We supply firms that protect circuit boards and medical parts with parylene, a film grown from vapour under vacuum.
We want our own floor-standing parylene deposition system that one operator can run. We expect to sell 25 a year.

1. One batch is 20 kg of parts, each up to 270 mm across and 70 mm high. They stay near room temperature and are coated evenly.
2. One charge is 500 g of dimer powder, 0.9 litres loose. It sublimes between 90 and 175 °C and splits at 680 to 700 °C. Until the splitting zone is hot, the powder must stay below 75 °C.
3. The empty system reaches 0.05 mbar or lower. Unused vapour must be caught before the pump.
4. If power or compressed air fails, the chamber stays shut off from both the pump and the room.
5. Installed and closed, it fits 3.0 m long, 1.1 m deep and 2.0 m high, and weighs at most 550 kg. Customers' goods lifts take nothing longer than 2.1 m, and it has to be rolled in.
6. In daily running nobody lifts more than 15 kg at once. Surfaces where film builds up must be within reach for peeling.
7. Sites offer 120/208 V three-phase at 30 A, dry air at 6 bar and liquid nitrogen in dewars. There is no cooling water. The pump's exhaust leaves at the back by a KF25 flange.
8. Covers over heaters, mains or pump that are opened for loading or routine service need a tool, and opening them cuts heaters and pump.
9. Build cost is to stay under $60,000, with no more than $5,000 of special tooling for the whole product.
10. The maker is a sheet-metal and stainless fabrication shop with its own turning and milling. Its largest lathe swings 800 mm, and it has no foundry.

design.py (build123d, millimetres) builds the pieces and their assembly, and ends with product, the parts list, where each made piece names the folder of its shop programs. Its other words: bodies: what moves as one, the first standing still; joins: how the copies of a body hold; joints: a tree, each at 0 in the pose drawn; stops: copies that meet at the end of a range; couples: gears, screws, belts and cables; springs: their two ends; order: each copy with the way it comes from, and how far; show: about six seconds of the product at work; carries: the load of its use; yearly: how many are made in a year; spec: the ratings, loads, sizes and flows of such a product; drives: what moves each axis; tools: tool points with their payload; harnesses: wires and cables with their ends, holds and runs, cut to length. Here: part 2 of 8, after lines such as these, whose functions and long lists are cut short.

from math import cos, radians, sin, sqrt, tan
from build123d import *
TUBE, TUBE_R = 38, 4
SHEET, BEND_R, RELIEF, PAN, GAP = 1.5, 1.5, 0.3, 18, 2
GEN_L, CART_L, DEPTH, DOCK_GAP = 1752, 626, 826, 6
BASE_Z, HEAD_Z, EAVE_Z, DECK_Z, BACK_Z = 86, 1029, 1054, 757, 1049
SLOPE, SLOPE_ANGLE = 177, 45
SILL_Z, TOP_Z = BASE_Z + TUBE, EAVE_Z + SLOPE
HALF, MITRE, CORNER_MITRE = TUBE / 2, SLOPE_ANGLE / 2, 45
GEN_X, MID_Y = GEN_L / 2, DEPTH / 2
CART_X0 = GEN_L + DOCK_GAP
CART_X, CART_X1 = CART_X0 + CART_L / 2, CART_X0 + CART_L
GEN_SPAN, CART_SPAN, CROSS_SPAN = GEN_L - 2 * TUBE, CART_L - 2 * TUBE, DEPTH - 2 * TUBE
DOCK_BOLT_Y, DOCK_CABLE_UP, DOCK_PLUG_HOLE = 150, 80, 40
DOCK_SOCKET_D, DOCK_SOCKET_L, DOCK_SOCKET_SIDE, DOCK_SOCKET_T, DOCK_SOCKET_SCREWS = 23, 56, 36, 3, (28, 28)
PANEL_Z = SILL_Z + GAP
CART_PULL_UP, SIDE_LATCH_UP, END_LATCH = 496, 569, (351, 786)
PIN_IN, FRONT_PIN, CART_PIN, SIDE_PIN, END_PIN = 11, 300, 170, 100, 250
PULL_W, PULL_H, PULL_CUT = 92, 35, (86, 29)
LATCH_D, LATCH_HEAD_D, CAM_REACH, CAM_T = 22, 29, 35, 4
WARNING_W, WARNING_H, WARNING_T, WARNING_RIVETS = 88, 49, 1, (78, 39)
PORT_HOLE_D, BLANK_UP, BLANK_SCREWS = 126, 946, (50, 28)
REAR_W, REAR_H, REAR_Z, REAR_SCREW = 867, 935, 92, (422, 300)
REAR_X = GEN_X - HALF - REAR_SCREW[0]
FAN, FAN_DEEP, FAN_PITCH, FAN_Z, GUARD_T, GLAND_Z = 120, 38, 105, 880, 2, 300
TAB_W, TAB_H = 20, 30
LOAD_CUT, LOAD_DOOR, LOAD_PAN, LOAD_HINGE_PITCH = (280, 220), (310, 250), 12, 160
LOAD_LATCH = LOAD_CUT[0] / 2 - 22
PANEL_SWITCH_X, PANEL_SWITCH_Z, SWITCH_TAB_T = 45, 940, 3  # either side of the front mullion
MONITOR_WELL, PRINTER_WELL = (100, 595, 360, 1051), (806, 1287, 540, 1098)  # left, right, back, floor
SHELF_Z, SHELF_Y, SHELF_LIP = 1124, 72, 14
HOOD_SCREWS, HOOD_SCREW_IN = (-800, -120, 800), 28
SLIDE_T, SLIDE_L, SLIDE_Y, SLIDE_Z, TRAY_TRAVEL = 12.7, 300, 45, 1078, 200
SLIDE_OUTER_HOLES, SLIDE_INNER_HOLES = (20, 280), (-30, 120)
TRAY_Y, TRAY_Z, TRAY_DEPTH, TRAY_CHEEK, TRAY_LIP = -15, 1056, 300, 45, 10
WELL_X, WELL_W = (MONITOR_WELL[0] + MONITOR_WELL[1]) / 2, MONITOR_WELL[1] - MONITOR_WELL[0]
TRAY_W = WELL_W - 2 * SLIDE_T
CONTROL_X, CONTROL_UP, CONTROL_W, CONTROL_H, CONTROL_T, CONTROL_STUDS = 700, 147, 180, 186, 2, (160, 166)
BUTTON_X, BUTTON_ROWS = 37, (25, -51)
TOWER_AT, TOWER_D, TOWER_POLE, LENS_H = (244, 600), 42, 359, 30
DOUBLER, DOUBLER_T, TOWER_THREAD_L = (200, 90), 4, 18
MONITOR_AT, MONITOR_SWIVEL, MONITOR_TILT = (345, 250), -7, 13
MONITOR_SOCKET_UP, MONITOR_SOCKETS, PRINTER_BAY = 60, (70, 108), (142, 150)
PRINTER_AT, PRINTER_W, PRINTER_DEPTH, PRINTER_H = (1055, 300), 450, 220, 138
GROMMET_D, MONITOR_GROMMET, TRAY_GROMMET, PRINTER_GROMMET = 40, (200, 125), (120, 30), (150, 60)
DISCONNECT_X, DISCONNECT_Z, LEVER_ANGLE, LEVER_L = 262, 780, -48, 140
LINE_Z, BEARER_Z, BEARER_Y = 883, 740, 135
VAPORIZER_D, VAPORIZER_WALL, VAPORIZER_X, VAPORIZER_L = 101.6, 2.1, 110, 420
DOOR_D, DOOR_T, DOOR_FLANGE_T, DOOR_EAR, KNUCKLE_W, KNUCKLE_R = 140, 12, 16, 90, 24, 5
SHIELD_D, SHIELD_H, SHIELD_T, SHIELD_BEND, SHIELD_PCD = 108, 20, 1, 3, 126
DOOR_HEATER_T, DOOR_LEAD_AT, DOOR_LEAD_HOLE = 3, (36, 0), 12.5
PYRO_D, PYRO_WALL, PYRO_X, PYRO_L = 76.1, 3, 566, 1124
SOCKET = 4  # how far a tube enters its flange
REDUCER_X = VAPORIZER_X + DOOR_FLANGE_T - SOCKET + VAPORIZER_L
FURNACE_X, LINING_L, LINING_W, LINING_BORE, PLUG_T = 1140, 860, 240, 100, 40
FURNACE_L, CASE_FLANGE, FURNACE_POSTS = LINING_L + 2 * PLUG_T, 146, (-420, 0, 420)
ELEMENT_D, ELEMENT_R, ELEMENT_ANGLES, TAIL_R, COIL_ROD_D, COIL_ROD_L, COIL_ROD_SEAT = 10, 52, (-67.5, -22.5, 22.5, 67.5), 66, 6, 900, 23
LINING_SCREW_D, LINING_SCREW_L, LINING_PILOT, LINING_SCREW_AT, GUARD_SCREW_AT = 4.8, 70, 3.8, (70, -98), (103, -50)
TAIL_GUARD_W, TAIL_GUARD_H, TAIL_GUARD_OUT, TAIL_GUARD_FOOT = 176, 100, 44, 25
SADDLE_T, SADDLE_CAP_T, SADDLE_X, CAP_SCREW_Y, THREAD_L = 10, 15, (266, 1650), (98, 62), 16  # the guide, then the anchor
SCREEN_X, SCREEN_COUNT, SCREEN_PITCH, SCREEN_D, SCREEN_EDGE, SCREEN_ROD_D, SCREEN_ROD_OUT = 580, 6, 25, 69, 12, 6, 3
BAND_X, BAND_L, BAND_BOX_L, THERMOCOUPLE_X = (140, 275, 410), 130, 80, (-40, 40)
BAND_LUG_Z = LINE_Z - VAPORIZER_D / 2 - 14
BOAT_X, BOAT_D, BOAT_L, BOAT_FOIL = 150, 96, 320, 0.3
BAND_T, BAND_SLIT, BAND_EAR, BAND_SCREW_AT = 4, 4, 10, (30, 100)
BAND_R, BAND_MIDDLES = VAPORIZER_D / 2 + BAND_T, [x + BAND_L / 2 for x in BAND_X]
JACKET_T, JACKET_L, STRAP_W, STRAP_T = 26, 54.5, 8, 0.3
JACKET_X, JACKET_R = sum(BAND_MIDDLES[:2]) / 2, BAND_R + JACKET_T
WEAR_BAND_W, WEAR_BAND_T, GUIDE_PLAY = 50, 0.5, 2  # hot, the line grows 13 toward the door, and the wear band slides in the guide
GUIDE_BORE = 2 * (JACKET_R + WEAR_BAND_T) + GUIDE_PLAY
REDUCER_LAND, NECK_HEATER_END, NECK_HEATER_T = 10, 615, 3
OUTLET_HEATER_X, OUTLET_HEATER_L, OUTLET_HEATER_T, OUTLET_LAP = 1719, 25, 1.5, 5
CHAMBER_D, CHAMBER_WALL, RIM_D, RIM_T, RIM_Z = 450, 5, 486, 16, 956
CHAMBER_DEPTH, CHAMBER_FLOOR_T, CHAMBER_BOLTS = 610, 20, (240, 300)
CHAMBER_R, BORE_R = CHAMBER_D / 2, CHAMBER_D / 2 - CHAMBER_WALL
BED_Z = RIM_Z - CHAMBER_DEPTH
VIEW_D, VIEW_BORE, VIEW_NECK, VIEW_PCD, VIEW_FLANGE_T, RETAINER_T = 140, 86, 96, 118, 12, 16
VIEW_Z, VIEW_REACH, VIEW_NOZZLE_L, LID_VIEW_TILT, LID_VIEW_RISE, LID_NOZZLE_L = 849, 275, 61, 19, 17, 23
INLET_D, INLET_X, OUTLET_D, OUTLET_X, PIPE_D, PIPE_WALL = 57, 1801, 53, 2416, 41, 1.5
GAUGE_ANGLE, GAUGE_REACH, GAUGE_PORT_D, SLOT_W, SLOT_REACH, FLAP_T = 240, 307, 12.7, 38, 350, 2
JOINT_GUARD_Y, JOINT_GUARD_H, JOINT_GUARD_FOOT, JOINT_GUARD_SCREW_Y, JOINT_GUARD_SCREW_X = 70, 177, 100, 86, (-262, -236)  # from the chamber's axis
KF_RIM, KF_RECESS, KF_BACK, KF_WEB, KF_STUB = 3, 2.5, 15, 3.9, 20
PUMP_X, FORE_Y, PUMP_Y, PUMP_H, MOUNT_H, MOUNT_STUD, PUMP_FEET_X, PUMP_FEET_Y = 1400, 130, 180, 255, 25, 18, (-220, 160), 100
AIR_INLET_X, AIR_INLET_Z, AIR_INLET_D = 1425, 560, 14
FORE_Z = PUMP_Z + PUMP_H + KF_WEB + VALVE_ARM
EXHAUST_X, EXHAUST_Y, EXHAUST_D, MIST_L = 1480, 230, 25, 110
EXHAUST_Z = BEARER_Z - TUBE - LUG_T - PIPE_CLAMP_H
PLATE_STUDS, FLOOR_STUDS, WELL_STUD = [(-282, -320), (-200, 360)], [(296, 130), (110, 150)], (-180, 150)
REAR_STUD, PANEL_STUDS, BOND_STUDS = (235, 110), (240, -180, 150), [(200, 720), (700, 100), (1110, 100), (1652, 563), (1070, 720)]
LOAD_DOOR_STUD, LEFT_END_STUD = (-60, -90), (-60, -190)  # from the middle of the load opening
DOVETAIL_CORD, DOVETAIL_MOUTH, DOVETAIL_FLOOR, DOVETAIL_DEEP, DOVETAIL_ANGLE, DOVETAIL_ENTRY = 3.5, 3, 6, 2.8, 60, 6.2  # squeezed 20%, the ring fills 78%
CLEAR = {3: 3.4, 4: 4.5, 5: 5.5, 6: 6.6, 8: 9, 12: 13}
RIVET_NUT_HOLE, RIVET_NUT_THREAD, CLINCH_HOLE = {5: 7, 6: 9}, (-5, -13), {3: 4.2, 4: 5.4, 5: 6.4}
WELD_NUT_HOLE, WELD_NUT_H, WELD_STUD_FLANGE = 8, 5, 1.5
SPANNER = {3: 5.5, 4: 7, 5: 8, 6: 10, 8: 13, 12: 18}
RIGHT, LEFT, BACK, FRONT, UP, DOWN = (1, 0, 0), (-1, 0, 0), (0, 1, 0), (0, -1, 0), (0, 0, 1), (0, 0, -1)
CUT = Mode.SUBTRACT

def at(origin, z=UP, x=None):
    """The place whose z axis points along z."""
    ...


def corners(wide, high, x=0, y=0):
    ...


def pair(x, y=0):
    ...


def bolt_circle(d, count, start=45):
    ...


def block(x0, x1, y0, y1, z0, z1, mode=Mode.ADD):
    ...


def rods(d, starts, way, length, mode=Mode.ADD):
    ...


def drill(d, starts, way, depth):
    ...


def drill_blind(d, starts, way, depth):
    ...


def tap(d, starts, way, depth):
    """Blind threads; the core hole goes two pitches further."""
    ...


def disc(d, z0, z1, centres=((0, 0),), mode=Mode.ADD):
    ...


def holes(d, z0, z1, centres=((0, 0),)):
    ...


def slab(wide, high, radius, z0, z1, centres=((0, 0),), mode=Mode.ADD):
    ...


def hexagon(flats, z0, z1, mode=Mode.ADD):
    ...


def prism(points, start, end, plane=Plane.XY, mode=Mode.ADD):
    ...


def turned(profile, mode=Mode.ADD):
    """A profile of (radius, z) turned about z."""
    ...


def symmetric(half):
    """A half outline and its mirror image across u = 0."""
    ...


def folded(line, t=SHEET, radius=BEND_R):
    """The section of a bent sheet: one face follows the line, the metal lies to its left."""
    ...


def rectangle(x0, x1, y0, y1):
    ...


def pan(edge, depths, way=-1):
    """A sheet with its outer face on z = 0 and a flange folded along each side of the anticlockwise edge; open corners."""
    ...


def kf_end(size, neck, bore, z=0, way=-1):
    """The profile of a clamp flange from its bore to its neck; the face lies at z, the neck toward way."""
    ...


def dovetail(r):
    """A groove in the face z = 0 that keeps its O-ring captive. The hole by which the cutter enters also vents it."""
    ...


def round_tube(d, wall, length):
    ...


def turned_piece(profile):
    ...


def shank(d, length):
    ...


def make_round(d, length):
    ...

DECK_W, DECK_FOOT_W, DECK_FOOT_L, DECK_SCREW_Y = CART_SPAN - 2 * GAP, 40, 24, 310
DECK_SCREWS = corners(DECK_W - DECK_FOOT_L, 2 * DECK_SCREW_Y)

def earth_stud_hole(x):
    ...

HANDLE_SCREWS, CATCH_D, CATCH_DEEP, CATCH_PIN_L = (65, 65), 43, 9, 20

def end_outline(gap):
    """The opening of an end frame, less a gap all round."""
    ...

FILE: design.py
def make_right_end_panel():
    with BuildPart() as panel:
        pan(end_outline(GAP), [PAN] * 6)
        drill(7, [(x, 0, -PIN_IN) for x in (-END_PIN, END_PIN)], BACK, SHEET)
        earth_stud_hole(PANEL_STUDS[2])
        holes(PORT_HOLE_D, -SHEET, 0, [(0, LINE_Z - PANEL_Z)])
        holes(90, -SHEET, 0, [(FORE_Y - MID_Y, FORE_Z - PANEL_Z)])  # dock hose
        holes(DOCK_SOCKET_D + 0.5, -SHEET, 0, [(0, DOCK_CABLE_UP)])  # socket for the cart
        holes(CLINCH_HOLE[3], -SHEET, 0, corners(*DOCK_SOCKET_SCREWS, 0, DOCK_CABLE_UP))
        holes(LATCH_D + 0.5, -SHEET, 0, pair(*END_LATCH))
        holes(26, -SHEET, 0, [(0, BLANK_UP)])  # spare socket opening
        holes(CLINCH_HOLE[3], -SHEET, 0, corners(*BLANK_SCREWS, 0, BLANK_UP))
    return panel.part


def make_blanking_plate():
    with BuildPart() as plate:
        slab(BLANK_SCREWS[0] + 12, BLANK_SCREWS[1] + 12, 3, 0, SHEET)
        holes(CLEAR[3], 0, SHEET, corners(*BLANK_SCREWS))
    return plate.part


def make_dock_socket():
    """It takes an M23 plug on each side of the end panel."""
    with BuildPart() as body:
        disc(DOCK_SOCKET_D, -DOCK_SOCKET_L / 2, DOCK_SOCKET_L / 2)
        slab(DOCK_SOCKET_SIDE, DOCK_SOCKET_SIDE, 3, 0, DOCK_SOCKET_T)
        holes(CLEAR[3], 0, DOCK_SOCKET_T, corners(*DOCK_SOCKET_SCREWS))
    return body.part


DOOR_SWITCH_AT, DOOR_SWITCH_PITCH, MAGNET_UP = (60, -LOAD_CUT[1] / 2 - 22), 22, 16


def make_left_end_panel():
    with BuildPart() as panel:
        pan(end_outline(0), [PAN] * 6)
        slab(*LOAD_CUT, 8, -SHEET, 0, [(0, LINE_Z - SILL_Z)], CUT)
        slab(24, 26, 4, -SHEET, 0, [(DOOR_SWITCH_AT[0], LINE_Z - SILL_Z - LOAD_CUT[1] / 2)], CUT)  # no steel between the door's magnet and its switch
        holes(CLEAR[4], -SHEET, 0, [(DOOR_SWITCH_AT[0] + x, LINE_Z - SILL_Z + y) for x, y in pair(DOOR_SWITCH_PITCH / 2, DOOR_SWITCH_AT[1])])
        holes(6, -SHEET, 0, [(LEFT_END_STUD[0], LINE_Z - SILL_Z + LEFT_END_STUD[1])])
    return panel.part


def make_load_door():
    wide, high = LOAD_DOOR
    with BuildPart() as door:
        pan(rectangle(-wide / 2, wide / 2, -high / 2, high / 2), [LOAD_PAN] * 4)
        holes(LATCH_D + 0.5, -SHEET, 0, [(LOAD_LATCH, 0)])
        holes(6, -SHEET, 0, [LOAD_DOOR_STUD])
    return door.part


def make_hinge_pin_half():
    """The lower half of a weld-on barrel hinge; its foot faces +x."""
    with BuildPart() as half:
        disc(10, -30, 0)
        block(0, LOAD_PAN, -4, 4, -30, 0)
        disc(5.9, 0, 20)
    return half.part


def make_hinge_socket_half():
    with BuildPart() as half:
        disc(10, 0, 30)
        block(3, 6, -7, 0, 0, 30)
        holes(6, 0, 22)
    return half.part


def make_door_switch():
    with BuildPart() as switch:
        slab(36, 30, 2, -13, 0, [(0, 6)])
        holes(4, -8, 0, pair(DOOR_SWITCH_PITCH / 2))
    return switch.part


def make_switch_tab():
    """Its end toward +x is welded on the front mullion; the switch looks over its upper edge at the panel's magnet."""
    half = SWITCH_TAB_T / 2
    with BuildPart() as tab:
        prism([(*p, 2) for p in rectangle(-20, PANEL_SWITCH_X - 6, -15, 8)], -half, half)
        holes(CLEAR[4], -half, half, pair(DOOR_SWITCH_PITCH / 2))
    return tab.part


def make_cart_left_panel():
    with BuildPart() as panel:
        pan(rectangle(-CROSS_SPAN / 2, CROSS_SPAN / 2, 0, DECK_Z - TUBE - SILL_Z), [PAN] * 4)
        holes(90, -SHEET, 0, [(MID_Y - FORE_Y, FORE_Z - SILL_Z)])
        holes(DOCK_PLUG_HOLE, -SHEET, 0, [(0, DOCK_CABLE_UP + GAP)])
    return panel.part


def rear_sheet_screws(outward):
    """outward: the side of the sheet that lies on the corner post."""
    rows = [(k * REAR_SCREW[1], z - REAR_Z) for k in (-1, 0, 1) for z in (BASE_Z + HALF, HEAD_Z - HALF)]
    return [*rows, (outward * REAR_SCREW[0], REAR_H / 2), (-outward * (REAR_SCREW[0] + 3), REAR_H / 2)]


def rear_sheet(outward):
    slab(REAR_W, REAR_H, 3, -SHEET, 0, [(0, REAR_H / 2)])
    holes(CLEAR[5], -SHEET, 0, rear_sheet_screws(outward))
    holes(CLEAR[4], -SHEET, 0, corners(FAN_PITCH, FAN_PITCH, 0, FAN_Z - REAR_Z))
    holes(6, -SHEET, 0, [REAR_STUD])
    for row, long in enumerate((112, 108, 102, 92, 76, 50)):
        slab(long, 5, 2.5, -SHEET, 0, [(0, FAN_Z - REAR_Z + side * (4.5 + 9 * row)) for side in (-1, 1)], CUT)
    slab(100, 5, 2.5, -SHEET, 0, [(115 * column, 110 + 12 * row) for column in (-1, 0, 1) for row in range(10)], CUT)


GLAND_ON_SHEET, AIR_ON_SHEET = (310, GLAND_Z - REAR_Z), (GEN_X + REAR_X - AIR_INLET_X, AIR_INLET_Z - REAR_Z)


def make_left_rear_sheet():
    with BuildPart() as sheet:
        rear_sheet(1)
        holes(32.5, -SHEET, 0, [GLAND_ON_SHEET])
    return sheet.part


def make_right_rear_sheet():
    with BuildPart() as sheet:
        rear_sheet(-1)
        holes(44, -SHEET, 0, [(GEN_X + REAR_X - EXHAUST_X, EXHAUST_Z - REAR_Z)])
        holes(AIR_INLET_D + 0.5, -SHEET, 0, [AIR_ON_SHEET])
    return sheet.part


CART_REAR_H = BACK_Z - TUBE - SILL_Z
TAB_UP = 20  # the lower tabs stand clear of the raised feet
TABS = corners(CART_SPAN - TAB_W, CART_REAR_H - TAB_H - TAB_UP, 0, TAB_UP / 2)


def make_cart_rear_sheet():
    with BuildPart() as sheet:
        slab(CART_SPAN - GAP, CART_REAR_H - GAP, 2, -SHEET, 0)
        holes(CLEAR[5], -SHEET, 0, TABS)
    return sheet.part


def deck_slot(wide, start, end, z0, z1, mode):
    with BuildSketch(Plane.XY.offset(z0).rotated((0, 0, GAUGE_ANGLE))) as slot:
        with Locations(((start + end) / 2, 0)):
            SlotOverall(end - start, wide)
    extrude(slot.sketch, z1 - z0, dir=UP, mode=mode)


def make_deck():
    """It lies in the frame with a gap all round, and stands on the ledges with four feet folded from its side flanges."""
    side = DECK_W / 2
    foot = folded([(side - DECK_FOOT_L, -TUBE), (side, -TUBE), (side, -PAN)])
    with BuildPart() as deck:
        pan(rectangle(-side, side, GAP - CROSS_SPAN / 2, CROSS_SPAN / 2 - SHEET - GAP), [PAN] * 4)
        for hand, y in corners(2, 2 * DECK_SCREW_Y):
            prism([(hand * x, *rest) for x, *rest in foot], y - DECK_FOOT_W / 2, y + DECK_FOOT_W / 2, Plane.XZ)
        holes(CHAMBER_D + 8, -SHEET, 0)
        deck_slot(SLOT_W, CHAMBER_R - SLOT_W, SLOT_REACH, -SHEET, 0, CUT)
        holes(CLINCH_HOLE[5], -TUBE, SHEET - TUBE, DECK_SCREWS)
        holes(CLINCH_HOLE[5], -SHEET, 0, JOINT_GUARD_SCREWS)
    return deck.part


JOINT_GUARD_SCREWS = [(x, side * JOINT_GUARD_SCREW_Y) for side in (-1, 1) for x in JOINT_GUARD_SCREW_X]


def joint_guard(side):
    """Half of the guard over the hot joint before the chamber; it slides in under the rim. Its origin is the chamber's axis on the deck."""
    line = [(-JOINT_GUARD_FOOT, 0), (-JOINT_GUARD_Y, 0), (-JOINT_GUARD_Y, JOINT_GUARD_H), (-GAP / 2, JOINT_GUARD_H)]
    prism(folded(line if side < 0 else [(-y, z) for y, z in reversed(line)]), CART_X0 - CART_X, 0, Plane.YZ)
    holes(CHAMBER_D + 8, 0, JOINT_GUARD_H + SHEET)
    holes(CLEAR[5], 0, SHEET, [(x, side * JOINT_GUARD_SCREW_Y) for x in JOINT_GUARD_SCREW_X])
    slab(4, 50, 2, JOINT_GUARD_H, JOINT_GUARD_H + SHEET, [(x, side * JOINT_GUARD_Y / 2) for x in range(-303, -240, 10)], CUT)


def make_front_joint_guard():
    with BuildPart() as guard:
        joint_guard(-1)
    return guard.part


def make_back_joint_guard():
    with BuildPart() as guard:
        joint_guard(1)
    return guard.part


def make_slot_seal():
    """A rubber flap under the deck's slot, pierced for the gauge cable."""
    with BuildPart() as seal:
        slab(SLOT_REACH - CHAMBER_R + 8, SLOT_W + 24, 5, -FLAP_T, 0, [((SLOT_REACH + CHAMBER_R) / 2 + 8 - GAUGE_REACH, 0)])
        holes(14, -FLAP_T, 0)
    return seal.part


def make_warning_plate():
    with BuildPart() as plate:
        slab(WARNING_W, WARNING_H, 2, 0, WARNING_T)
        holes(3.1, 0, WARNING_T, corners(*WARNING_RIVETS))
    return plate.part


def make_pull():
    wide, high = PULL_CUT[0] - 0.2, PULL_CUT[1] - 0.2
    with BuildPart() as pull:
        slab(PULL_W, PULL_H, 2, 0, 2)
        slab(wide, high, 1.5, -16, 0)
        prism(symmetric([(wide / 2, -8), (wide / 2 + 0.6, -SHEET)]), -8, 8, Plane.XZ)
        prism([(-12.5, 2), (-6, -14, 3), (12.5, -14, 2), (12.5, -1), (9, -1), (9, 2)], 2 - wide / 2, wide / 2 - 2, Plane.YZ, CUT)
    return pull.part


def make_latch_housing(grip):
    return turned_piece([(7.1, 4), (12, 4), (LATCH_HEAD_D / 2, 1.5), (LATCH_HEAD_D / 2, 0), (LATCH_D / 2, 0), (LATCH_D / 2, 0.1 - grip), (6.1, 0.1 - grip), (6.1, -2), (7.1, -2)])


def make_latch_spindle(grip):
    with BuildPart() as spindle:
        turned([(0, 4), (7, 4), (7, -2), (6, -2), (6, -grip), (0, -grip)])
        block(-4, 4, -4, 4, 0.2 - grip - CAM_T, -grip)
        block(-1, 1, -7, 7, 1, 4, CUT)
        holes(5, -grip - CAM_T, 6 - grip)
    return spindle.part


def make_latch_cam():
    with BuildPart() as cam:
        prism(symmetric([(9.5, -10, 8), (9.5, CAM_REACH, 5)]), -CAM_T, 0)
        block(-4.05, 4.05, -4.05, 4.05, -CAM_T, 0, CUT)
    return cam.part


def make_grommet(hole, bore, outside, sheet):
    seat, lip = hole / 2, outside / 2
    return turned_piece([(bore / 2, 2), (lip, 2, 1), (lip, 0), (seat, 0), (seat, -sheet), (lip, -sheet), (lip, -sheet - 2, 1), (bore / 2, -sheet - 2)])


def make_disconnect_base():
    """The shaft's cross pin passes the keyhole in its back only at off, as drawn; at on it holds the panel shut."""
    with BuildPart() as base:
        slab(104, 102, 12, 0, 20)
        fillet(base.edges().group_by(Axis.Z)[-1], 4)
        turned([(0, 0), (18, 0), (18, 4), (15.1, 4), (15.1, 20), (0, 20)], CUT)
        holes(4, 0, 10, corners(*HANDLE_SCREWS))
        disc(6, 20, 25, bolt_circle(64, 1, LEVER_ANGLE + 180))
        with BuildSketch(Plane.XY.offset(20)):
            with PolarLocations(50, 1, LEVER_ANGLE + 90):
                RectangleRounded(11, 8, 2)  # the lug that marks on
        extrude(amount=12)
        turned([(6.5, -CATCH_DEEP), (CATCH_D / 2, -CATCH_DEEP), (CATCH_D / 2, 0), (13, 0), (13, 2 - CATCH_DEEP), (6.5, 2 - CATCH_DEEP)])
        with BuildSketch(Plane.XY.offset(-CATCH_DEEP)):
            SlotOverall(CATCH_PIN_L + 4, 6, rotation=LEVER_ANGLE)
        extrude(amount=2, mode=CUT)
    return base.part


def make_disconnect_handle():
    """Its lever lies along +x; a groove in the hub ends on the base's peg at off and on."""
    with BuildPart() as handle:
        turned([(0, 0.5), (17.5, 0.5), (17.5, 3.9), (15, 3.9), (15, 20.1), (43, 20.1), (41, 34, 4), (0, 34)])
        with BuildSketch(Plane.XY.offset(34)):
            with Locations((LEVER_L / 2 - 12, 0)):
                RectangleRounded(LEVER_L + 24, 27, 6)
        lever = extrude(amount=22, mode=Mode.PRIVATE)
        add(lever.fillet(4, lever.edges().group_by(Axis.Z)[-1]))
        with BuildSketch(Plane.XY.offset(33)):
            RectangleRounded(88, 22, 5, rotation=-LEVER_ANGLE)  # padlock hasp
        extrude(amount=19)
        with BuildSketch(Plane.XY.offset(20)):
            SlotArc(Edge.make_circle(32, start_angle=90, end_angle=180), 6.1)
        extrude(amount=6, dir=UP, mode=CUT)
        block(-4.3, 4.3, -4.3, 4.3, 0, 14, CUT)
    return handle.part


# Hood and console. The hood's origin is the middle of its front lower edge.

SLOPE_WAY = (0, -sin(radians(SLOPE_ANGLE)), cos(radians(SLOPE_ANGLE)))
HOOD_SLOPE = at((0, 0, EAVE_Z - HEAD_Z), SLOPE_WAY)  # y runs up the slope from the eaves
HOOD_L, HOOD_PLUG = GEN_SPAN - GAP, (812, 226)
BUTTONS = [(side * BUTTON_X, row) for row in BUTTON_ROWS for side in (-1, 1)]


def on_slope(points):
    return [tuple((HOOD_SLOPE * Pos(x, y)).position) for x, y in points]


def make_hood():
    eaves, top, half = EAVE_Z - HEAD_Z, TOP_Z - HEAD_Z, HOOD_L / 2
    control = (CONTROL_X - GEN_X, CONTROL_UP)
    with BuildPart() as hood:
        line = [(DEPTH - TUBE, 0), (DEPTH, 0), (DEPTH, eaves), (DEPTH - SLOPE, top), (SLOPE, top), (0, eaves)]
        prism(folded(line), -half, half, Plane.YZ)
        left, right, back, floor = MONITOR_WELL
        block(left - GEN_X, right - GEN_X, 0, back, floor - HEAD_Z, top, CUT)
        left, right, back, floor = PRINTER_WELL
        sill = floor + 1 - EAVE_Z
        window = [(sill + 3, eaves + sill - 3), (back, eaves + sill - 3), (back, top), (sill - 3, top), (sill - 3, eaves + sill + 3)]
        prism(window, left - GEN_X, right - GEN_X, Plane.YZ, CUT)
        drill(40, on_slope([(control[0] + x, control[1] + y) for x, y in BUTTONS]), tuple(-Vector(SLOPE_WAY)), SHEET)
        drill(CLEAR[4], on_slope(corners(*CONTROL_STUDS, *control)), tuple(-Vector(SLOPE_WAY)), SHEET)
        drill(8, on_slope([HOOD_PLUG]), tuple(-Vector(SLOPE_WAY)), SHEET)
        holes(12.5, top - SHEET, top, [(TOWER_AT[0] - GEN_X, TOWER_AT[1])])
        holes(6.4, 0, SHEET, [(x, DEPTH - HOOD_SCREW_IN) for x in HOOD_SCREWS])
    return hood.part


def make_hood_fascia():
    """Welded under the front slopes along the eaves."""
    high, (left, right, _, floor) = EAVE_Z - HEAD_Z - SHEET * cos(radians(SLOPE_ANGLE)), MONITOR_WELL
    with BuildPart() as fascia:
        prism(folded([(0, high), (0, 0), (TUBE, 0)]), -HOOD_L / 2, HOOD_L / 2, Plane.YZ)
        block(left - GEN_X, right - GEN_X, 0, SHEET, floor - HEAD_Z, high, CUT)
        holes(6.4, 0, SHEET, [(x, HOOD_SCREW_IN) for x in HOOD_SCREWS])
    return fascia.part


def make_hood_plug():
    return turned_piece([(0, 1.5), (6.5, 1.5, 1), (6.5, 0), (4, 0), (4, -SHEET), (4.5, -SHEET), (3.5, -5), (0, -5)])


def well(left, right, back, floor, grommets):
    """A liner under an opening of the hood: floor, two cheeks and a back. Its origin is under the floor, in the cabinet's front face."""
    half, under, bend = (right - left) / 2 + SHEET, floor - SHEET, BEND_R + SHEET
    high = TOP_Z - SHEET - under
    slope_y = under - EAVE_Z + SHEET / sin(radians(SLOPE_ANGLE))
    front = max(slope_y + bend, 2)
    prism(folded([(-half, high), (-half, 0), (half, 0), (half, high)]), BEND_R - back, -front, Plane.XZ)
    prism(folded([(back - 2 * bend, 0), (back + SHEET, 0), (back + SHEET, high)]), bend - half, half - bend, Plane.YZ)
    prism([(slope_y, 0), (slope_y + high, high), (slope_y, high)], -half, half, Plane.YZ, CUT)
    drill(GROMMET_D, [(x, back, z) for x, z in grommets], BACK, SHEET)


def make_monitor_well():
    with BuildPart() as liner:
        well(*MONITOR_WELL, [MONITOR_GROMMET, TRAY_GROMMET])
        drill(CLEAR[4], [(-WELL_W, SLIDE_Y + y, SLIDE_Z - MONITOR_WELL[3] + SHEET) for y in SLIDE_OUTER_HOLES], RIGHT, 2 * WELL_W)
        holes(6, 0, SHEET, [WELL_STUD])
    return liner.part


def make_printer_well():
    with BuildPart() as liner:
        well(*PRINTER_WELL, [PRINTER_GROMMET])
    return liner.part


MONITOR = Pos(*MONITOR_AT, SHELF_Z) * Rot(0, 0, MONITOR_SWIVEL)
STAND_SCREWS = pair(40, 20)


def make_monitor_shelf():
    with BuildPart() as shelf:
        pan(rectangle(-WELL_W / 2, WELL_W / 2, SHELF_Y, MONITOR_WELL[2] - 1), [SHELF_LIP] * 4)
        screws = [(MONITOR * Pos(*p)).position for p in STAND_SCREWS]
        holes(CLEAR[4], -SHEET, 0, [(p.X - WELL_X, p.Y) for p in screws])
    return shelf.part


def make_keyboard_tray():
    with BuildPart() as tray:
        pan(rectangle(-TRAY_W / 2, TRAY_W / 2, 0, TRAY_DEPTH), [TRAY_LIP, TRAY_CHEEK] * 2, way=1)
        drill(CLEAR[4], [(-TRAY_W / 2, SLIDE_Y + y - TRAY_Y, SLIDE_Z - TRAY_Z) for y in SLIDE_INNER_HOLES], RIGHT, TRAY_W)
    return tray.part


def make_slide_channel():
    """Along x, its back on z = 0; the ends of the slot stop the runner."""
    with BuildPart() as channel:
        block(0, SLIDE_L, -17.5, 17.5, 0, 11)
        block(0, SLIDE_L, -12, 12, 5, 11, CUT)
        block(240 - TRAY_TRAVEL, 250, -3, 3, 0, 5, CUT)
        holes(4, 0, 5, [(x, 0) for x in SLIDE_OUTER_HOLES])
    return channel.part


def make_slide_runner():
    with BuildPart() as runner:
        block(250 - SLIDE_L, 250, -11.95, 11.95, 5.1, SLIDE_T)
        block(240, 250, -2.8, 2.8, 1, 5.1)
        holes(4, 6, SLIDE_T, [(x, 0) for x in SLIDE_INNER_HOLES])
    return runner.part


def make_keyboard():
    with BuildPart() as keyboard:
        prism([(0, 0), (140, 0), (140, 22, 3), (0, 10, 3)], -150, 150, Plane.YZ)
        with BuildSketch(Plane((0, 0, 9.5), x_dir=RIGHT, z_dir=(0, -12, 140))):
            with Locations((0, 80)):
                with GridLocations(19, 19, 15, 5):
                    Rectangle(16, 16)
            with Locations([(side * x, 23) for side in (-1, 1) for x in (57, 76, 95, 114, 133)]):
                Rectangle(16, 16)
            with Locations((0, 23)):
                Rectangle(92, 16)
        extrude(amount=7, taper=12)
    return keyboard.part


def make_mouse_mat():
    with BuildPart() as mat:
        slab(118, 200, 8, 0, 3)
    return mat.part


def make_mouse():
    with BuildPart() as mouse:
        for z, wide, long, shift in ((0, 31, 56, 0), (12, 32, 57, 0), (26, 25, 44, -6), (35, 11, 20, -12)):
            with BuildSketch(Plane.XY.offset(z)):
                with Locations((0, shift)):
                    Ellipse(wide, long)
        loft()
    return mouse.part


SCREEN = Pos(0, -50, 74) * Rot(90 - MONITOR_TILT, 0, 0)  # middle of the bezel's lower front edge, from the stand


def monitor_case(mode=Mode.ADD):
    slab(368, 324, 6, -34, 0, [(0, 162)], mode)
    slab(290, 210, 20, -62, -34, [(0, MONITOR_SOCKET_UP + 105)], mode)


def make_monitor():
    with BuildPart() as case:
        monitor_case()
        fillet(case.edges().group_by(Axis.Z)[-1], 3)
        chamfer(case.edges().group_by(Axis.Z)[0], 5)
        block(-169, 169, 38, 308, -4, 0, CUT)
        slab(15, 6, 3, 0, 1.5, [(20 * k, 19) for k in range(-2, 3)])
    return case.part


def make_screen():
    with BuildPart() as screen:
        block(-169, 169, 38, 308, -4, -2)
    return screen.part


def make_monitor_stand():
    case = SCREEN * make_monitor()
    with BuildPart() as stand:
        prism(symmetric([(82, -112, 8), (108, 80, 20)]), 0, 20)
        prism([(-113, 7), (-20, 20), (-113, 20)], -110, 110, Plane.YZ, CUT)
        prism([(-12, 19), (55, 19), (34, 130), (-12, 130)], -50, 50, Plane.YZ)
        add(case, mode=CUT)
        holes(4, 0, 10, STAND_SCREWS)
    return stand.part


def printer_shell(grow=0):
    """The origin is the middle of the front lower edge."""
    prism([(-grow, 0), (PRINTER_DEPTH, 0), (PRINTER_DEPTH, PRINTER_H + 3 + grow, 30), (-grow, PRINTER_H - 6 + grow, 36 + grow)], -PRINTER_W / 2, PRINTER_W / 2, Plane.YZ)


def make_printer():
    with BuildPart() as printer:
        printer_shell()
        sides = printer.faces().filter_by(Axis.X).edges()
        fillet([edge for edge in sides if edge.center().Z > 1], 22)
        prism(symmetric([(116, 6), (116, 94, 20)]), -110, 1, Plane.XZ, CUT)
        block(PRINTER_BAY[0] - 32, PRINTER_BAY[0] + 32, PRINTER_BAY[1], PRINTER_DEPTH, 30, 86, CUT)
        for z in (74, 84):
            block(-116, 116, 30, 110, z, z + 4)
        rods(14, [(x, 50, 66) for x in (-85, -25, 35)], RIGHT, 45)
        rods(6, [(-116, 50, 66)], RIGHT, 232)
    return printer.part


def printer_skin():
    with BuildPart() as core:
        printer_shell()
    return core.part


def make_printer_fascia():
    """Its three keys stand on a web in an oblong window."""
    core, keys = printer_skin(), Plane((-152, 10, 113), x_dir=RIGHT, z_dir=(0, -0.8, 0.6))
    with BuildPart() as fascia:
        printer_shell(2)
        prism([(-190, 150), (-190, 70, 20), (-116, 70), (-116, 94, 20), (200, 94), (200, 150)], -40, 3, Plane.XZ, Mode.INTERSECT)
        with BuildSketch(keys):
            SlotOverall(62, 19)
        extrude(amount=12, mode=CUT)
        with BuildSketch(keys):
            Rectangle(64, 1.5)
        extrude(amount=7)
        with BuildSketch(keys):
            with GridLocations(19, 1, 3, 1):
                Circle(6.5)
        extrude(amount=9)
        add(core, mode=CUT)
    return fascia.part


def make_printer_lid():
    core = printer_skin()
    with BuildPart() as lid:
        printer_shell(2)
        block(-190, 200, 41, 185, 100, 150, Mode.INTERSECT)
        add(core, mode=CUT)
    return lid.part


def make_printer_tray():
    with BuildPart() as tray:
        slab(224, 165, 8, 6, 22, [(0, 27)])
        block(-106, 106, -48, 100, 14, 22, CUT)
        for side in (-1, 1):
            block(side * 94, side * 100, -20, 100, 14, 40)
        slab(200, 135, 8, 38, 48, [(0, 35)])
        block(-92, 92, -24, 103, 42, 48, CUT)
    return tray.part


def make_control_plate():
    with BuildPart() as plate:
        slab(CONTROL_W, CONTROL_H, 8, -CONTROL_T, 0)
        holes(22.3, -CONTROL_T, 0, BUTTONS)  # IEC 60947-5-1, 22 mm
        holes(4, -CONTROL_T, 0, corners(*CONTROL_STUDS))
    return plate.part


def make_button_body():
    return turned_piece([(0, -45), (10, -45), (10, -14), (11, -14), (11, 0), (15, 0), (15, 9, 1.5), (10.6, 9), (10.6, 1), (0, 1)])


def make_button_cap():
    return turned_piece([(0, 4), (10.5, 4), (10.5, 13, 1.5), (0, 13)])


def make_pilot_lamp():
    return turned_piece([(0, -45), (10, -45), (10, -14), (11, -14), (11, 0), (15, 0), (15, 6), (13, 6), (13, 16, 7), (0, 16)])


def make_stop_body():
    return turned_piece([(0, -45), (10, -45), (10, -14), (11, -14), (11, 0), (30, 0), (30, 1.5), (15, 1.5), (15, 17), (8.1, 17), (8.1, 2), (0, 2)])


def make_stop_mushroom():
    return turned_piece([(0, 8), (8, 8), (8, 22), (20, 22), (20, 36, 5), (0, 38)])


def make_tower_doubler():
    """It spreads a knock on the pole over the hood's roof."""
    with BuildPart() as doubler:
        slab(*DOUBLER, 10, 0, DOUBLER_T)
        holes(CLEAR[12], 0, DOUBLER_T)
    return doubler.part


def make_tower_pole():
    r = TOWER_D / 2
    return turned_piece([(3.5, -TOWER_THREAD_L), (6, -TOWER_THREAD_L), (6, 0), (17, 0), (17, 5), (6, 12), (6, TOWER_POLE - 28), (9, TOWER_POLE - 28), (9, TOWER_POLE), (r, TOWER_POLE, 3), (r, TOWER_POLE + 33), (3.5, TOWER_POLE + 33)])


def make_tower_lens():
    r = TOWER_D / 2
    return turned_piece([(0, 0), (r - 1, 0), (r - 1, 1.5), (r, 1.5), (r, LENS_H), (0, LENS_H)])


def make_tower_cap():
    return turned_piece([(0, 0), (TOWER_D / 2, 0), (TOWER_D / 2, 6, 2), (0, 6)])


# Vaporizer. Round pieces have the line's axis as z; x points to the hinge, y up.

DOOR_SEAL_BORE = 106
DOOR_SEAL_R = (DOOR_SEAL_BORE + DOVETAIL_CORD) / 2
VAPORIZER_BORE = VAPORIZER_D - 2 * VAPORIZER_WALL
EYE_D, EYE_W, SWING_PIN_D = 18, 9, 8  # eye bolt DIN 444 M8
BOLT_SLOT, BOLT_EYE_ROOM, DOOR_EYE_ROOM, EAR_END, FLANGE_SENSOR_L = EYE_W + 0.4, EYE_D / 2, 4, DOOR_EAR + 10, 8
KNUCKLE_BORE, KNUCKLE_PLAY = 6.5, 1  # the door floats on its pin, and so seats flat between the welded lugs
HINGE_LUG_Z, DOOR_PIN_L = (KNUCKLE_W + SADDLE_T) / 2, 45


def make_vaporizer_tube():
    return round_tube(VAPORIZER_D, VAPORIZER_WALL, VAPORIZER_L)


def bolt_slot(z0, z1, deeper=0):
    """The fork that the swing bolt lies in."""
    slab(40 + BOLT_SLOT, BOLT_SLOT, BOLT_SLOT / 2, z0, z1, [(deeper - DOOR_EAR - 20, 0)], CUT)


def flange_plan():
    with BuildSketch() as plan:
        Circle(DOOR_D / 2)
        Rectangle(2 * EAR_END, 48)
        fillet(plan.vertices(), 6)
    return plan.sketch


def make_vaporizer_flange():
    with BuildPart() as flange:
        extrude(flange_plan(), DOOR_FLANGE_T, dir=UP)
        holes(VAPORIZER_BORE, 0, DOOR_FLANGE_T)
        holes(VAPORIZER_D + 0.2, DOOR_FLANGE_T - SOCKET, DOOR_FLANGE_T)
        dovetail(DOOR_SEAL_R)
        bolt_slot(0, DOOR_FLANGE_T, BOLT_EYE_ROOM)
        drill(SWING_PIN_D, [(-DOOR_EAR, -24, DOOR_FLANGE_T / 2)], BACK, 48)
        tap(5, [(0, -DOOR_D / 2, DOOR_FLANGE_T / 2)], BACK, FLANGE_SENSOR_L + 2)
    return flange.part


def make_flange_thermocouple():
    with BuildPart() as sensor:
        turned([*shank(5, FLANGE_SENSOR_L), (2.5, 16), (0, 16)])
        hexagon(SPANNER[5], 0, 5)
    return sensor.part


def make_hinge_lug():
    """The pin's axis is z; the foot toward +x is welded to the flange."""
    with BuildPart() as lug:
        prism([(DOOR_T / 2, -8), (DOOR_T / 2, 8), (-8, 8, 7), (-8, -8, 7)], -SADDLE_T / 2, SADDLE_T / 2)
        holes(6, -SADDLE_T / 2, SADDLE_T / 2)
    return lug.part


def door_plan():
    with BuildSketch() as plan:
        Circle(DOOR_D / 2)
        Polygon(*rectangle(-EAR_END, DOOR_EAR + KNUCKLE_R, -KNUCKLE_W / 2, KNUCKLE_W / 2), align=None)
        fillet([v for v in plan.vertices() if abs(v.X) < DOOR_D / 2], 6)
    return plan.sketch


def make_vaporizer_door():
    with BuildPart() as door:
        extrude(door_plan(), DOOR_T, dir=DOWN)
        fillet(door.edges().filter_by(Axis.Y).group_by(Axis.X)[-1], KNUCKLE_R)
        bolt_slot(-DOOR_T, 0, DOOR_EYE_ROOM)
        drill(KNUCKLE_BORE, [(DOOR_EAR, -KNUCKLE_W / 2, -DOOR_T / 2)], BACK, KNUCKLE_W)
        tap(4, [(x, y, -DOOR_T) for x, y in [(0, 0), *bolt_circle(SHIELD_PCD, 4)]], UP, 6.5)
    return door.part


def make_door_heater():
    with BuildPart() as heater:
        disc(90, -DOOR_HEATER_T, 0)
        holes(CLEAR[4], -DOOR_HEATER_T, 0)
    return heater.part


def make_door_shield():
    with BuildPart() as shield:
        turned(folded([(0, -SHIELD_H), (SHIELD_D / 2, -SHIELD_H), (SHIELD_D / 2, -SHIELD_T), (DOOR_D / 2 - 1, -SHIELD_T)], SHIELD_T, SHIELD_BEND))
        holes(CLEAR[4], -SHIELD_T, 0, bolt_circle(SHIELD_PCD, 4))
        holes(DOOR_LEAD_HOLE, -SHIELD_H, SHIELD_T - SHIELD_H, [DOOR_LEAD_AT])
    return shield.part


def make_door_gland():
    """It grips the heater's sleeved lead, so that no pull reaches the terminations."""
    with BuildPart() as gland:
        turned([(0, -6), (6, -6), (6, 0), (6.5, 0), (6.5, 17, 2), (0, 17)])
        hexagon(14, 0, 3)
        hexagon(14, 7, 14)
        holes(4.5, -6, 17)
    return gland.part


def make_swing_bolt():
    """The eye's axis is y; the shank points to -z."""
    with BuildPart() as bolt:
        rods(EYE_D, [(0, -EYE_W / 2, 0)], BACK, EYE_W)
        disc(8, -45, -6)
        drill(SWING_PIN_D + 0.1, [(0, -EYE_W / 2, 0)], BACK, EYE_W)
    return bolt.part


def make_star_knob():
    with BuildPart() as knob:
        turned([(4, 0), (9, 0), (9, 12), (18, 14), (18, 24, 3), (4, 24)])
        holes(10, 10, 24, bolt_circle(40, 6))
    return knob.part


def make_reducer():
    """Butt welded to the vaporizer tube."""
    big, small = VAPORIZER_D / 2, PYRO_D / 2 + 0.1
    long = PYRO_X + SOCKET - REDUCER_X
    return turned_piece([(big, 0), (big, REDUCER_LAND), (small + 2.5, long - 5), (small + 2.5, long), (small, long), (small, long - SOCKET),
                         (PYRO_D / 2 - PYRO_WALL, long - SOCKET), (PYRO_D / 2 - PYRO_WALL, long - 5), (VAPORIZER_BORE / 2, 8), (VAPORIZER_BORE / 2, 0)])


def make_pyrolysis_tube():
    return round_tube(PYRO_D, PYRO_WALL, PYRO_L)


def make_heat_screen():
    """The screens are open above and below in turn: vapour winds past them, but no straight line leads from the hot zone to the boat."""
    with BuildPart() as screen:
        disc(SCREEN_D, 0, SHEET)
        block(-SCREEN_D / 2, SCREEN_D / 2, SCREEN_EDGE, SCREEN_D, 0, SHEET, CUT)
        holes(SCREEN_ROD_D + 0.1, 0, SHEET)
    return screen.part


def make_screen_rod():
    """Only the first screen is welded to the tube, so the rod is free to grow."""
    return make_round(SCREEN_ROD_D, (SCREEN_COUNT - 1) * SCREEN_PITCH + SHEET + 2 * SCREEN_ROD_OUT)


def make_furnace_outlet():
    """KF50 flange, neck and cone to the pyrolysis tube."""
    long, big, bore = INLET_X - KF_WEB / 2 - PYRO_X - PYRO_L + SOCKET, PYRO_D / 2 + 0.1, 50
    return turned_piece([*kf_end(50, INLET_D, bore), (INLET_D / 2, 26 - long), (big + 2.5, 7 - long), (big + 2.5, -long), (big, -long), (big, SOCKET - long),
                         (PYRO_D / 2 - PYRO_WALL, SOCKET - long), (PYRO_D / 2 - PYRO_WALL, 8 - long), (bore / 2, 25 - long)])


def make_boat():
    r = BOAT_D / 2
    with BuildPart() as boat:
        disc(2 * r, 0, BOAT_L)
        holes(2 * (r - BOAT_FOIL), BOAT_FOIL, BOAT_L - BOAT_FOIL)
        block(-r, r, 0, r, 0, BOAT_L, CUT)
    return boat.part

def band_half(side, screw_hole):
    """Half of a hinged band, which opens to come off the tube sideways; two screws draw the slit between the ears shut."""
    ear, top = (BAND_SLIT + BAND_EAR) / 2, BAND_R + BAND_EAR
    disc(2 * BAND_R, 0, BAND_L)
    block(0, side * ear, 0, top, 0, BAND_L)
    holes(VAPORIZER_D, 0, BAND_L)
    block(0, -side * top, -top, top, 0, BAND_L, CUT)
    block(0, side * BAND_SLIT / 2, 0, top, 0, BAND_L, CUT)
    drill(screw_hole, [(0, BAND_R + BAND_EAR / 2, z) for z in BAND_SCREW_AT], (side, 0, 0), ear)


def make_band_heater():
    """The half with the terminal box, which covers the hinge."""
    ends = (BAND_L - BAND_BOX_L) / 2, (BAND_L + BAND_BOX_L) / 2
    with BuildPart() as band:
        block(-8, 0, -BAND_R, 0, *ends)
        band_half(-1, 4)
        block(-8, 8, -BAND_R, BAND_LUG_Z - LINE_Z, *ends)
    return band.part


def make_band_flap():
    with BuildPart() as flap:
        band_half(1, CLEAR[4])
    return flap.part


def make_jacket_shell():
    """Half of the collar that carries the vaporizer in its guide; it lies between two terminal boxes, and is notched for the bands' ears."""
    end = JACKET_L / 2
    with BuildPart() as shell:
        turned(rectangle(BAND_R, JACKET_R, -end, end))
        split(bisect_by=Plane.YZ)
        block(0, (BAND_SLIT + BAND_EAR) / 2 + 1, 0, BAND_R + BAND_EAR + 1, -end, end, CUT)
    return shell.part


def make_outlet_shell():
    """It covers the outlet heater, and closes the end panel's port from behind against fingers; the lead leaves by the seam below."""
    r, heater_r, inner = INLET_D / 2 + 0.2, INLET_D / 2 + OUTLET_HEATER_T, OUTLET_HEATER_L / 2
    end = inner + OUTLET_LAP
    with BuildPart() as shell:
        turned([(r, -end), (JACKET_R, -end), (JACKET_R, end), (r, end), (r, inner), (heater_r, inner), (heater_r, -inner), (r, -inner)])
        block(-JACKET_R, 0, -JACKET_R, JACKET_R, -end, end, CUT)
        block(0, 4, -JACKET_R, 0, -end, end, CUT)
    return shell.part


def make_strap(wide, thick):
    return round_tube(2 * (JACKET_R + thick), thick, wide)


def make_neck_heater():
    """Wound over the reducer and on to the furnace, and switched with the bands."""
    r, step = PYRO_D / 2, PYRO_X + SOCKET - REDUCER_X
    cone = [(VAPORIZER_D / 2, REDUCER_LAND), (r + 2.6, step - 5), (r + 2.6, step)]
    tube = [(r, step + 5), (r, NECK_HEATER_END - REDUCER_X)]
    return turned_piece([*cone, (r, step), tube[1], *[(radius + NECK_HEATER_T, z) for radius, z in reversed(cone + tube)]])


def make_outlet_heater():
    """A foil-faced mat, wrapped once round the neck and laced."""
    return round_tube(INLET_D + 2 * OUTLET_HEATER_T, OUTLET_HEATER_T, OUTLET_HEATER_L)


def saddle(d, screw, arch, rise=0):
    """A plate across both bearers; the origin is on the line's axis, and the bore's middle lies rise above it."""
    drop, half = LINE_Z - BEARER_Z, SADDLE_T / 2
    with BuildPart() as plate:
        prism(symmetric([(30, -arch, 10), (BEARER_Y - 30, -drop), (BEARER_Y + 14, -drop), (BEARER_Y + 14, 24 - drop, 6), (screw + 10, -40, 10), (screw + 10, -1)]), -half, half)
        holes(d, -half, half, [(0, rise)])
        tap(6, [(x, -drop, 0) for x in (-BEARER_Y, BEARER_Y)], BACK, THREAD_L)
        tap(6, [(x, -1, 0) for x in (-screw, screw)], FRONT, THREAD_L)
    return plate.part


def saddle_cap(d, foot, screw, rise=0):
    half = SADDLE_CAP_T / 2
    with BuildPart() as cap:
        with BuildSketch(Plane.XY.offset(-half)):
            Circle(min(d / 2 + rise + 8, screw - 5))
            Rectangle(2 * screw + 20, 24)
        extrude(amount=SADDLE_CAP_T)
        block(-screw - 10, screw + 10, -screw, foot, -half, half, CUT)
        holes(d, -half, half, [(0, rise)])
        drill(CLEAR[6], [(x, -1, 0) for x in (-screw, screw)], BACK, 13)
    return cap.part


def make_vaporizer_saddle():
    """It carries the vaporizer through the lagging."""
    return saddle(GUIDE_BORE, CAP_SCREW_Y[0], 102, GUIDE_PLAY / 2)


def make_tube_saddle():
    return saddle(PYRO_D, CAP_SCREW_Y[1], 75)


def make_guide_cap():
    """Seats on its saddle and leaves the line free to grow."""
    return saddle_cap(GUIDE_BORE, -1, CAP_SCREW_Y[0], GUIDE_PLAY / 2)


def make_anchor_cap():
    """Stands clear of its saddle, so that the screws clamp the tube."""
    return saddle_cap(PYRO_D, 1, CAP_SCREW_Y[1])


# Split furnace. Each half is drawn as the lower one: x along the line, the split on z = 0.
# Its 4 kW serve to heat up. Held at 700 C, the fibre (0.09 W/m K) passes 0.4 kW, and the case (1 m2) stands at about 80 C.

ELEMENT_LEGS = [(ELEMENT_R * sin(radians(a)), -ELEMENT_R * cos(radians(a))) for a in ELEMENT_ANGLES]
OUTER_LEGS = [ELEMENT_LEGS[0], ELEMENT_LEGS[-1]]
TAILS = [(y * TAIL_R / ELEMENT_R, z * TAIL_R / ELEMENT_R) for y, z in OUTER_LEGS]
LINING_SCREWS = [*pair(*LINING_SCREW_AT), *pair(*GUARD_SCREW_AT)]
ELEMENT_SLOT, LINING_CHAMFER = ELEMENT_D + 0.2, 2
COIL_ROD_FREE = COIL_ROD_D + 0.1  # a rod is set in the blind plug with alumina cement, and grows by 5 into the other plug
TAIL_D, TAIL_HOLE, TAIL_OUT, CONNECTOR_OUT, CASE_STUD = 8, 8.5, 16, 6, (-430, -60)
TURN_ROOM, TURN_ROOM_W, TURN_ROOM_L, TURN_ROOM_R = ELEMENT_R + ELEMENT_D / 2 + 2, 2 * TAIL_R + TAIL_D, 20, 11  # the pockets in which the coil turns back


def furnace_case():
    side = LINING_W / 2 + SHEET
    line = [(-CASE_FLANGE, -SHEET), (-side, -SHEET), (-side, -side), (side, -side), (side, -SHEET), (CASE_FLANGE, -SHEET)]
    prism(folded(line), -FURNACE_L / 2, FURNACE_L / 2, Plane.YZ)
    holes(CLEAR[6], -SHEET, 0, [(x, y) for x in FURNACE_POSTS for y in (-BEARER_Y, BEARER_Y)])


def make_lower_case():
    with BuildPart() as case:
        furnace_case()
        holes(WELD_NUT_HOLE, -LINING_W, -LINING_W / 2, [(x, 0) for x in THERMOCOUPLE_X])
    return case.part


def make_upper_case():
    with BuildPart() as case:
        furnace_case()
    return case.part


def make_case_end():
    side = LINING_W / 2 + SHEET
    with BuildPart() as end:
        prism(symmetric([(side, -side, 3), (side, 0)]), -SHEET / 2, SHEET / 2, Plane.YZ)
        drill(2 * TAIL_R + 24, [(-SHEET, 0, 0)], RIGHT, 2 * SHEET)
        drill(LINING_PILOT, [(-SHEET, *screw) for screw in LINING_SCREWS], RIGHT, 2 * SHEET)
    return end.part


def fibre_block(length):
    side = LINING_W / 2
    prism(symmetric([(side - LINING_CHAMFER, -side), (side, LINING_CHAMFER - side), (side, 0)]), -length / 2, length / 2, Plane.YZ)


def fibre_lining():
    half = LINING_L / 2
    fibre_block(LINING_L)
    drill(LINING_BORE, [(-half, 0, 0)], RIGHT, LINING_L)
    with BuildSketch(Plane.YZ) as grooves:
        for y, z in ELEMENT_LEGS:
            with Locations((y, 0)):
                SlotCenterToCenter(-2 * z, ELEMENT_SLOT, rotation=90)
    extrude(grooves.sketch, half, both=True, mode=CUT)
    slab(2 * TURN_ROOM_L, TURN_ROOM_W, TURN_ROOM_R, -TURN_ROOM, 0, pair(half), CUT)
    for end in (-1, 1):
        drill_blind(LINING_PILOT, [(end * half, *screw) for screw in LINING_SCREWS], (-end, 0, 0), LINING_SCREW_L - PLUG_T)


def make_furnace_lining():
    with BuildPart() as lining:
        fibre_lining()
        holes(6, -LINING_W / 2, 0, [(x, 0) for x in THERMOCOUPLE_X])
    return lining.part


def make_upper_lining():
    with BuildPart() as lining:
        fibre_lining()
    return lining.part


def fibre_plug():
    """The face toward +x carries the coil's rods."""
    half = PLUG_T / 2
    fibre_block(PLUG_T)
    drill(PYRO_D, [(-half, 0, 0)], RIGHT, PLUG_T)
    drill(LINING_PILOT, [(-half, *screw) for screw in LINING_SCREWS], RIGHT, PLUG_T)
    drill_blind(COIL_ROD_FREE, [(half, *leg) for leg in ELEMENT_LEGS], LEFT, COIL_ROD_SEAT)


def make_furnace_plug():
    with BuildPart() as plug:
        fibre_plug()
        drill(TAIL_HOLE, [(-PLUG_T / 2, *tail) for tail in TAILS], RIGHT, PLUG_T)
    return plug.part


def make_blind_plug():
    with BuildPart() as plug:
        fibre_plug()
    return plug.part


def make_furnace_element():
    """A wire coil in four passes, each threaded on a rod, with both tails in ceramic beads toward -x."""
    half = LINING_L / 2
    with BuildPart() as element:
        rods(ELEMENT_D, [(-half, *leg) for leg in ELEMENT_LEGS], RIGHT, 2 * half)
        for end, a, b in [*zip((1, -1, 1), ELEMENT_LEGS, ELEMENT_LEGS[1:]), *zip((-1, -1), OUTER_LEGS, TAILS)]:
            link = Vector(0, *b) - Vector(0, *a)
            rods(4, [(end * (half - 10), *a)], tuple(link.normalized()), link.length)
        rods(TAIL_D, [(-FURNACE_L / 2 - TAIL_OUT, *tail) for tail in TAILS], RIGHT, TAIL_OUT + PLUG_T + 14)
        drill(COIL_ROD_FREE, [(-half, *leg) for leg in ELEMENT_LEGS], RIGHT, 2 * half)
    return element.part


def make_tail_guard():
    """A hood over the live tails, open above and below for the leads and for air; its feet lie on x = 0."""
    side, foot = TAIL_GUARD_W / 2, TAIL_GUARD_W / 2 + TAIL_GUARD_FOOT
    with BuildPart() as guard:
        prism(folded([(0, -foot), (0, -side), (-TAIL_GUARD_OUT, -side), (-TAIL_GUARD_OUT, side), (0, side), (0, foot)]), -TAIL_GUARD_H, -GAP / 2)
        drill(PYRO_D + 8, [(0, 0, 0)], LEFT, TAIL_GUARD_OUT + SHEET)
        drill(CLEAR[5], [(0, *screw) for screw in pair(*GUARD_SCREW_AT)], LEFT, SHEET)
    return guard.part


def make_tail_connector():
    """It grips an element's tail, which ends on z = 0, and the lead from the other side."""
    with BuildPart() as connector:
        slab(14, 18, 3, -12, CONNECTOR_OUT)
        holes(TAIL_D, -12, 0)
        drill(5, [(0, 9, z) for z in (-7, 2)], FRONT, 3)
    return connector.part


FURNACE_POST_D, FURNACE_POST_L = 16, LINE_Z - SHEET - BEARER_Z


def make_furnace_post():
    with BuildPart() as post:
        disc(FURNACE_POST_D, 0, FURNACE_POST_L)
        chamfer(post.edges().filter_by(GeomType.CIRCLE), 0.5)
        tap(6, [(0, 0, 0)], UP, THREAD_L)
        tap(6, [(0, 0, FURNACE_POST_L)], DOWN, THREAD_L)
    return post.part


def make_thermocouple():
    with BuildPart() as probe:
        turned([(0, -85), (1.5, -85), (1.5, -4.9), (3, -4.9), (3, 30), (0, 30)])
        hexagon(10, 0, 12)
    return probe.part


# Chamber. The shell's origin is the middle of the floor's top face.

GAUGE_WAY = (cos(radians(GAUGE_ANGLE)), sin(radians(GAUGE_ANGLE)), 0)
SHELL_H = CHAMBER_DEPTH - RIM_T + SOCKET
SHELL_PLAY, SHELL_LEAD = 0.5, 1.5  # where the rolled shell enters rim and floor
# Each port's bore, height and way out
SHELL_PORTS = [(INLET_D + 0.2, LINE_Z - BED_Z, LEFT), (OUTLET_D + 0.2, LINE_Z - BED_Z, RIGHT), (VIEW_NECK + 0.2, VIEW_Z - BED_Z, FRONT), (GAUGE_PORT_D + 0.1, LINE_Z - BED_Z, GAUGE_WAY)]


def make_chamber_shell():
    with BuildPart() as shell:
        disc(CHAMBER_D, -SOCKET, SHELL_H)
        holes(2 * BORE_R, -SOCKET, SHELL_H)
        for d, z, way in SHELL_PORTS:
            drill(d, [(0, 0, z)], way, CHAMBER_D)
    return shell.part
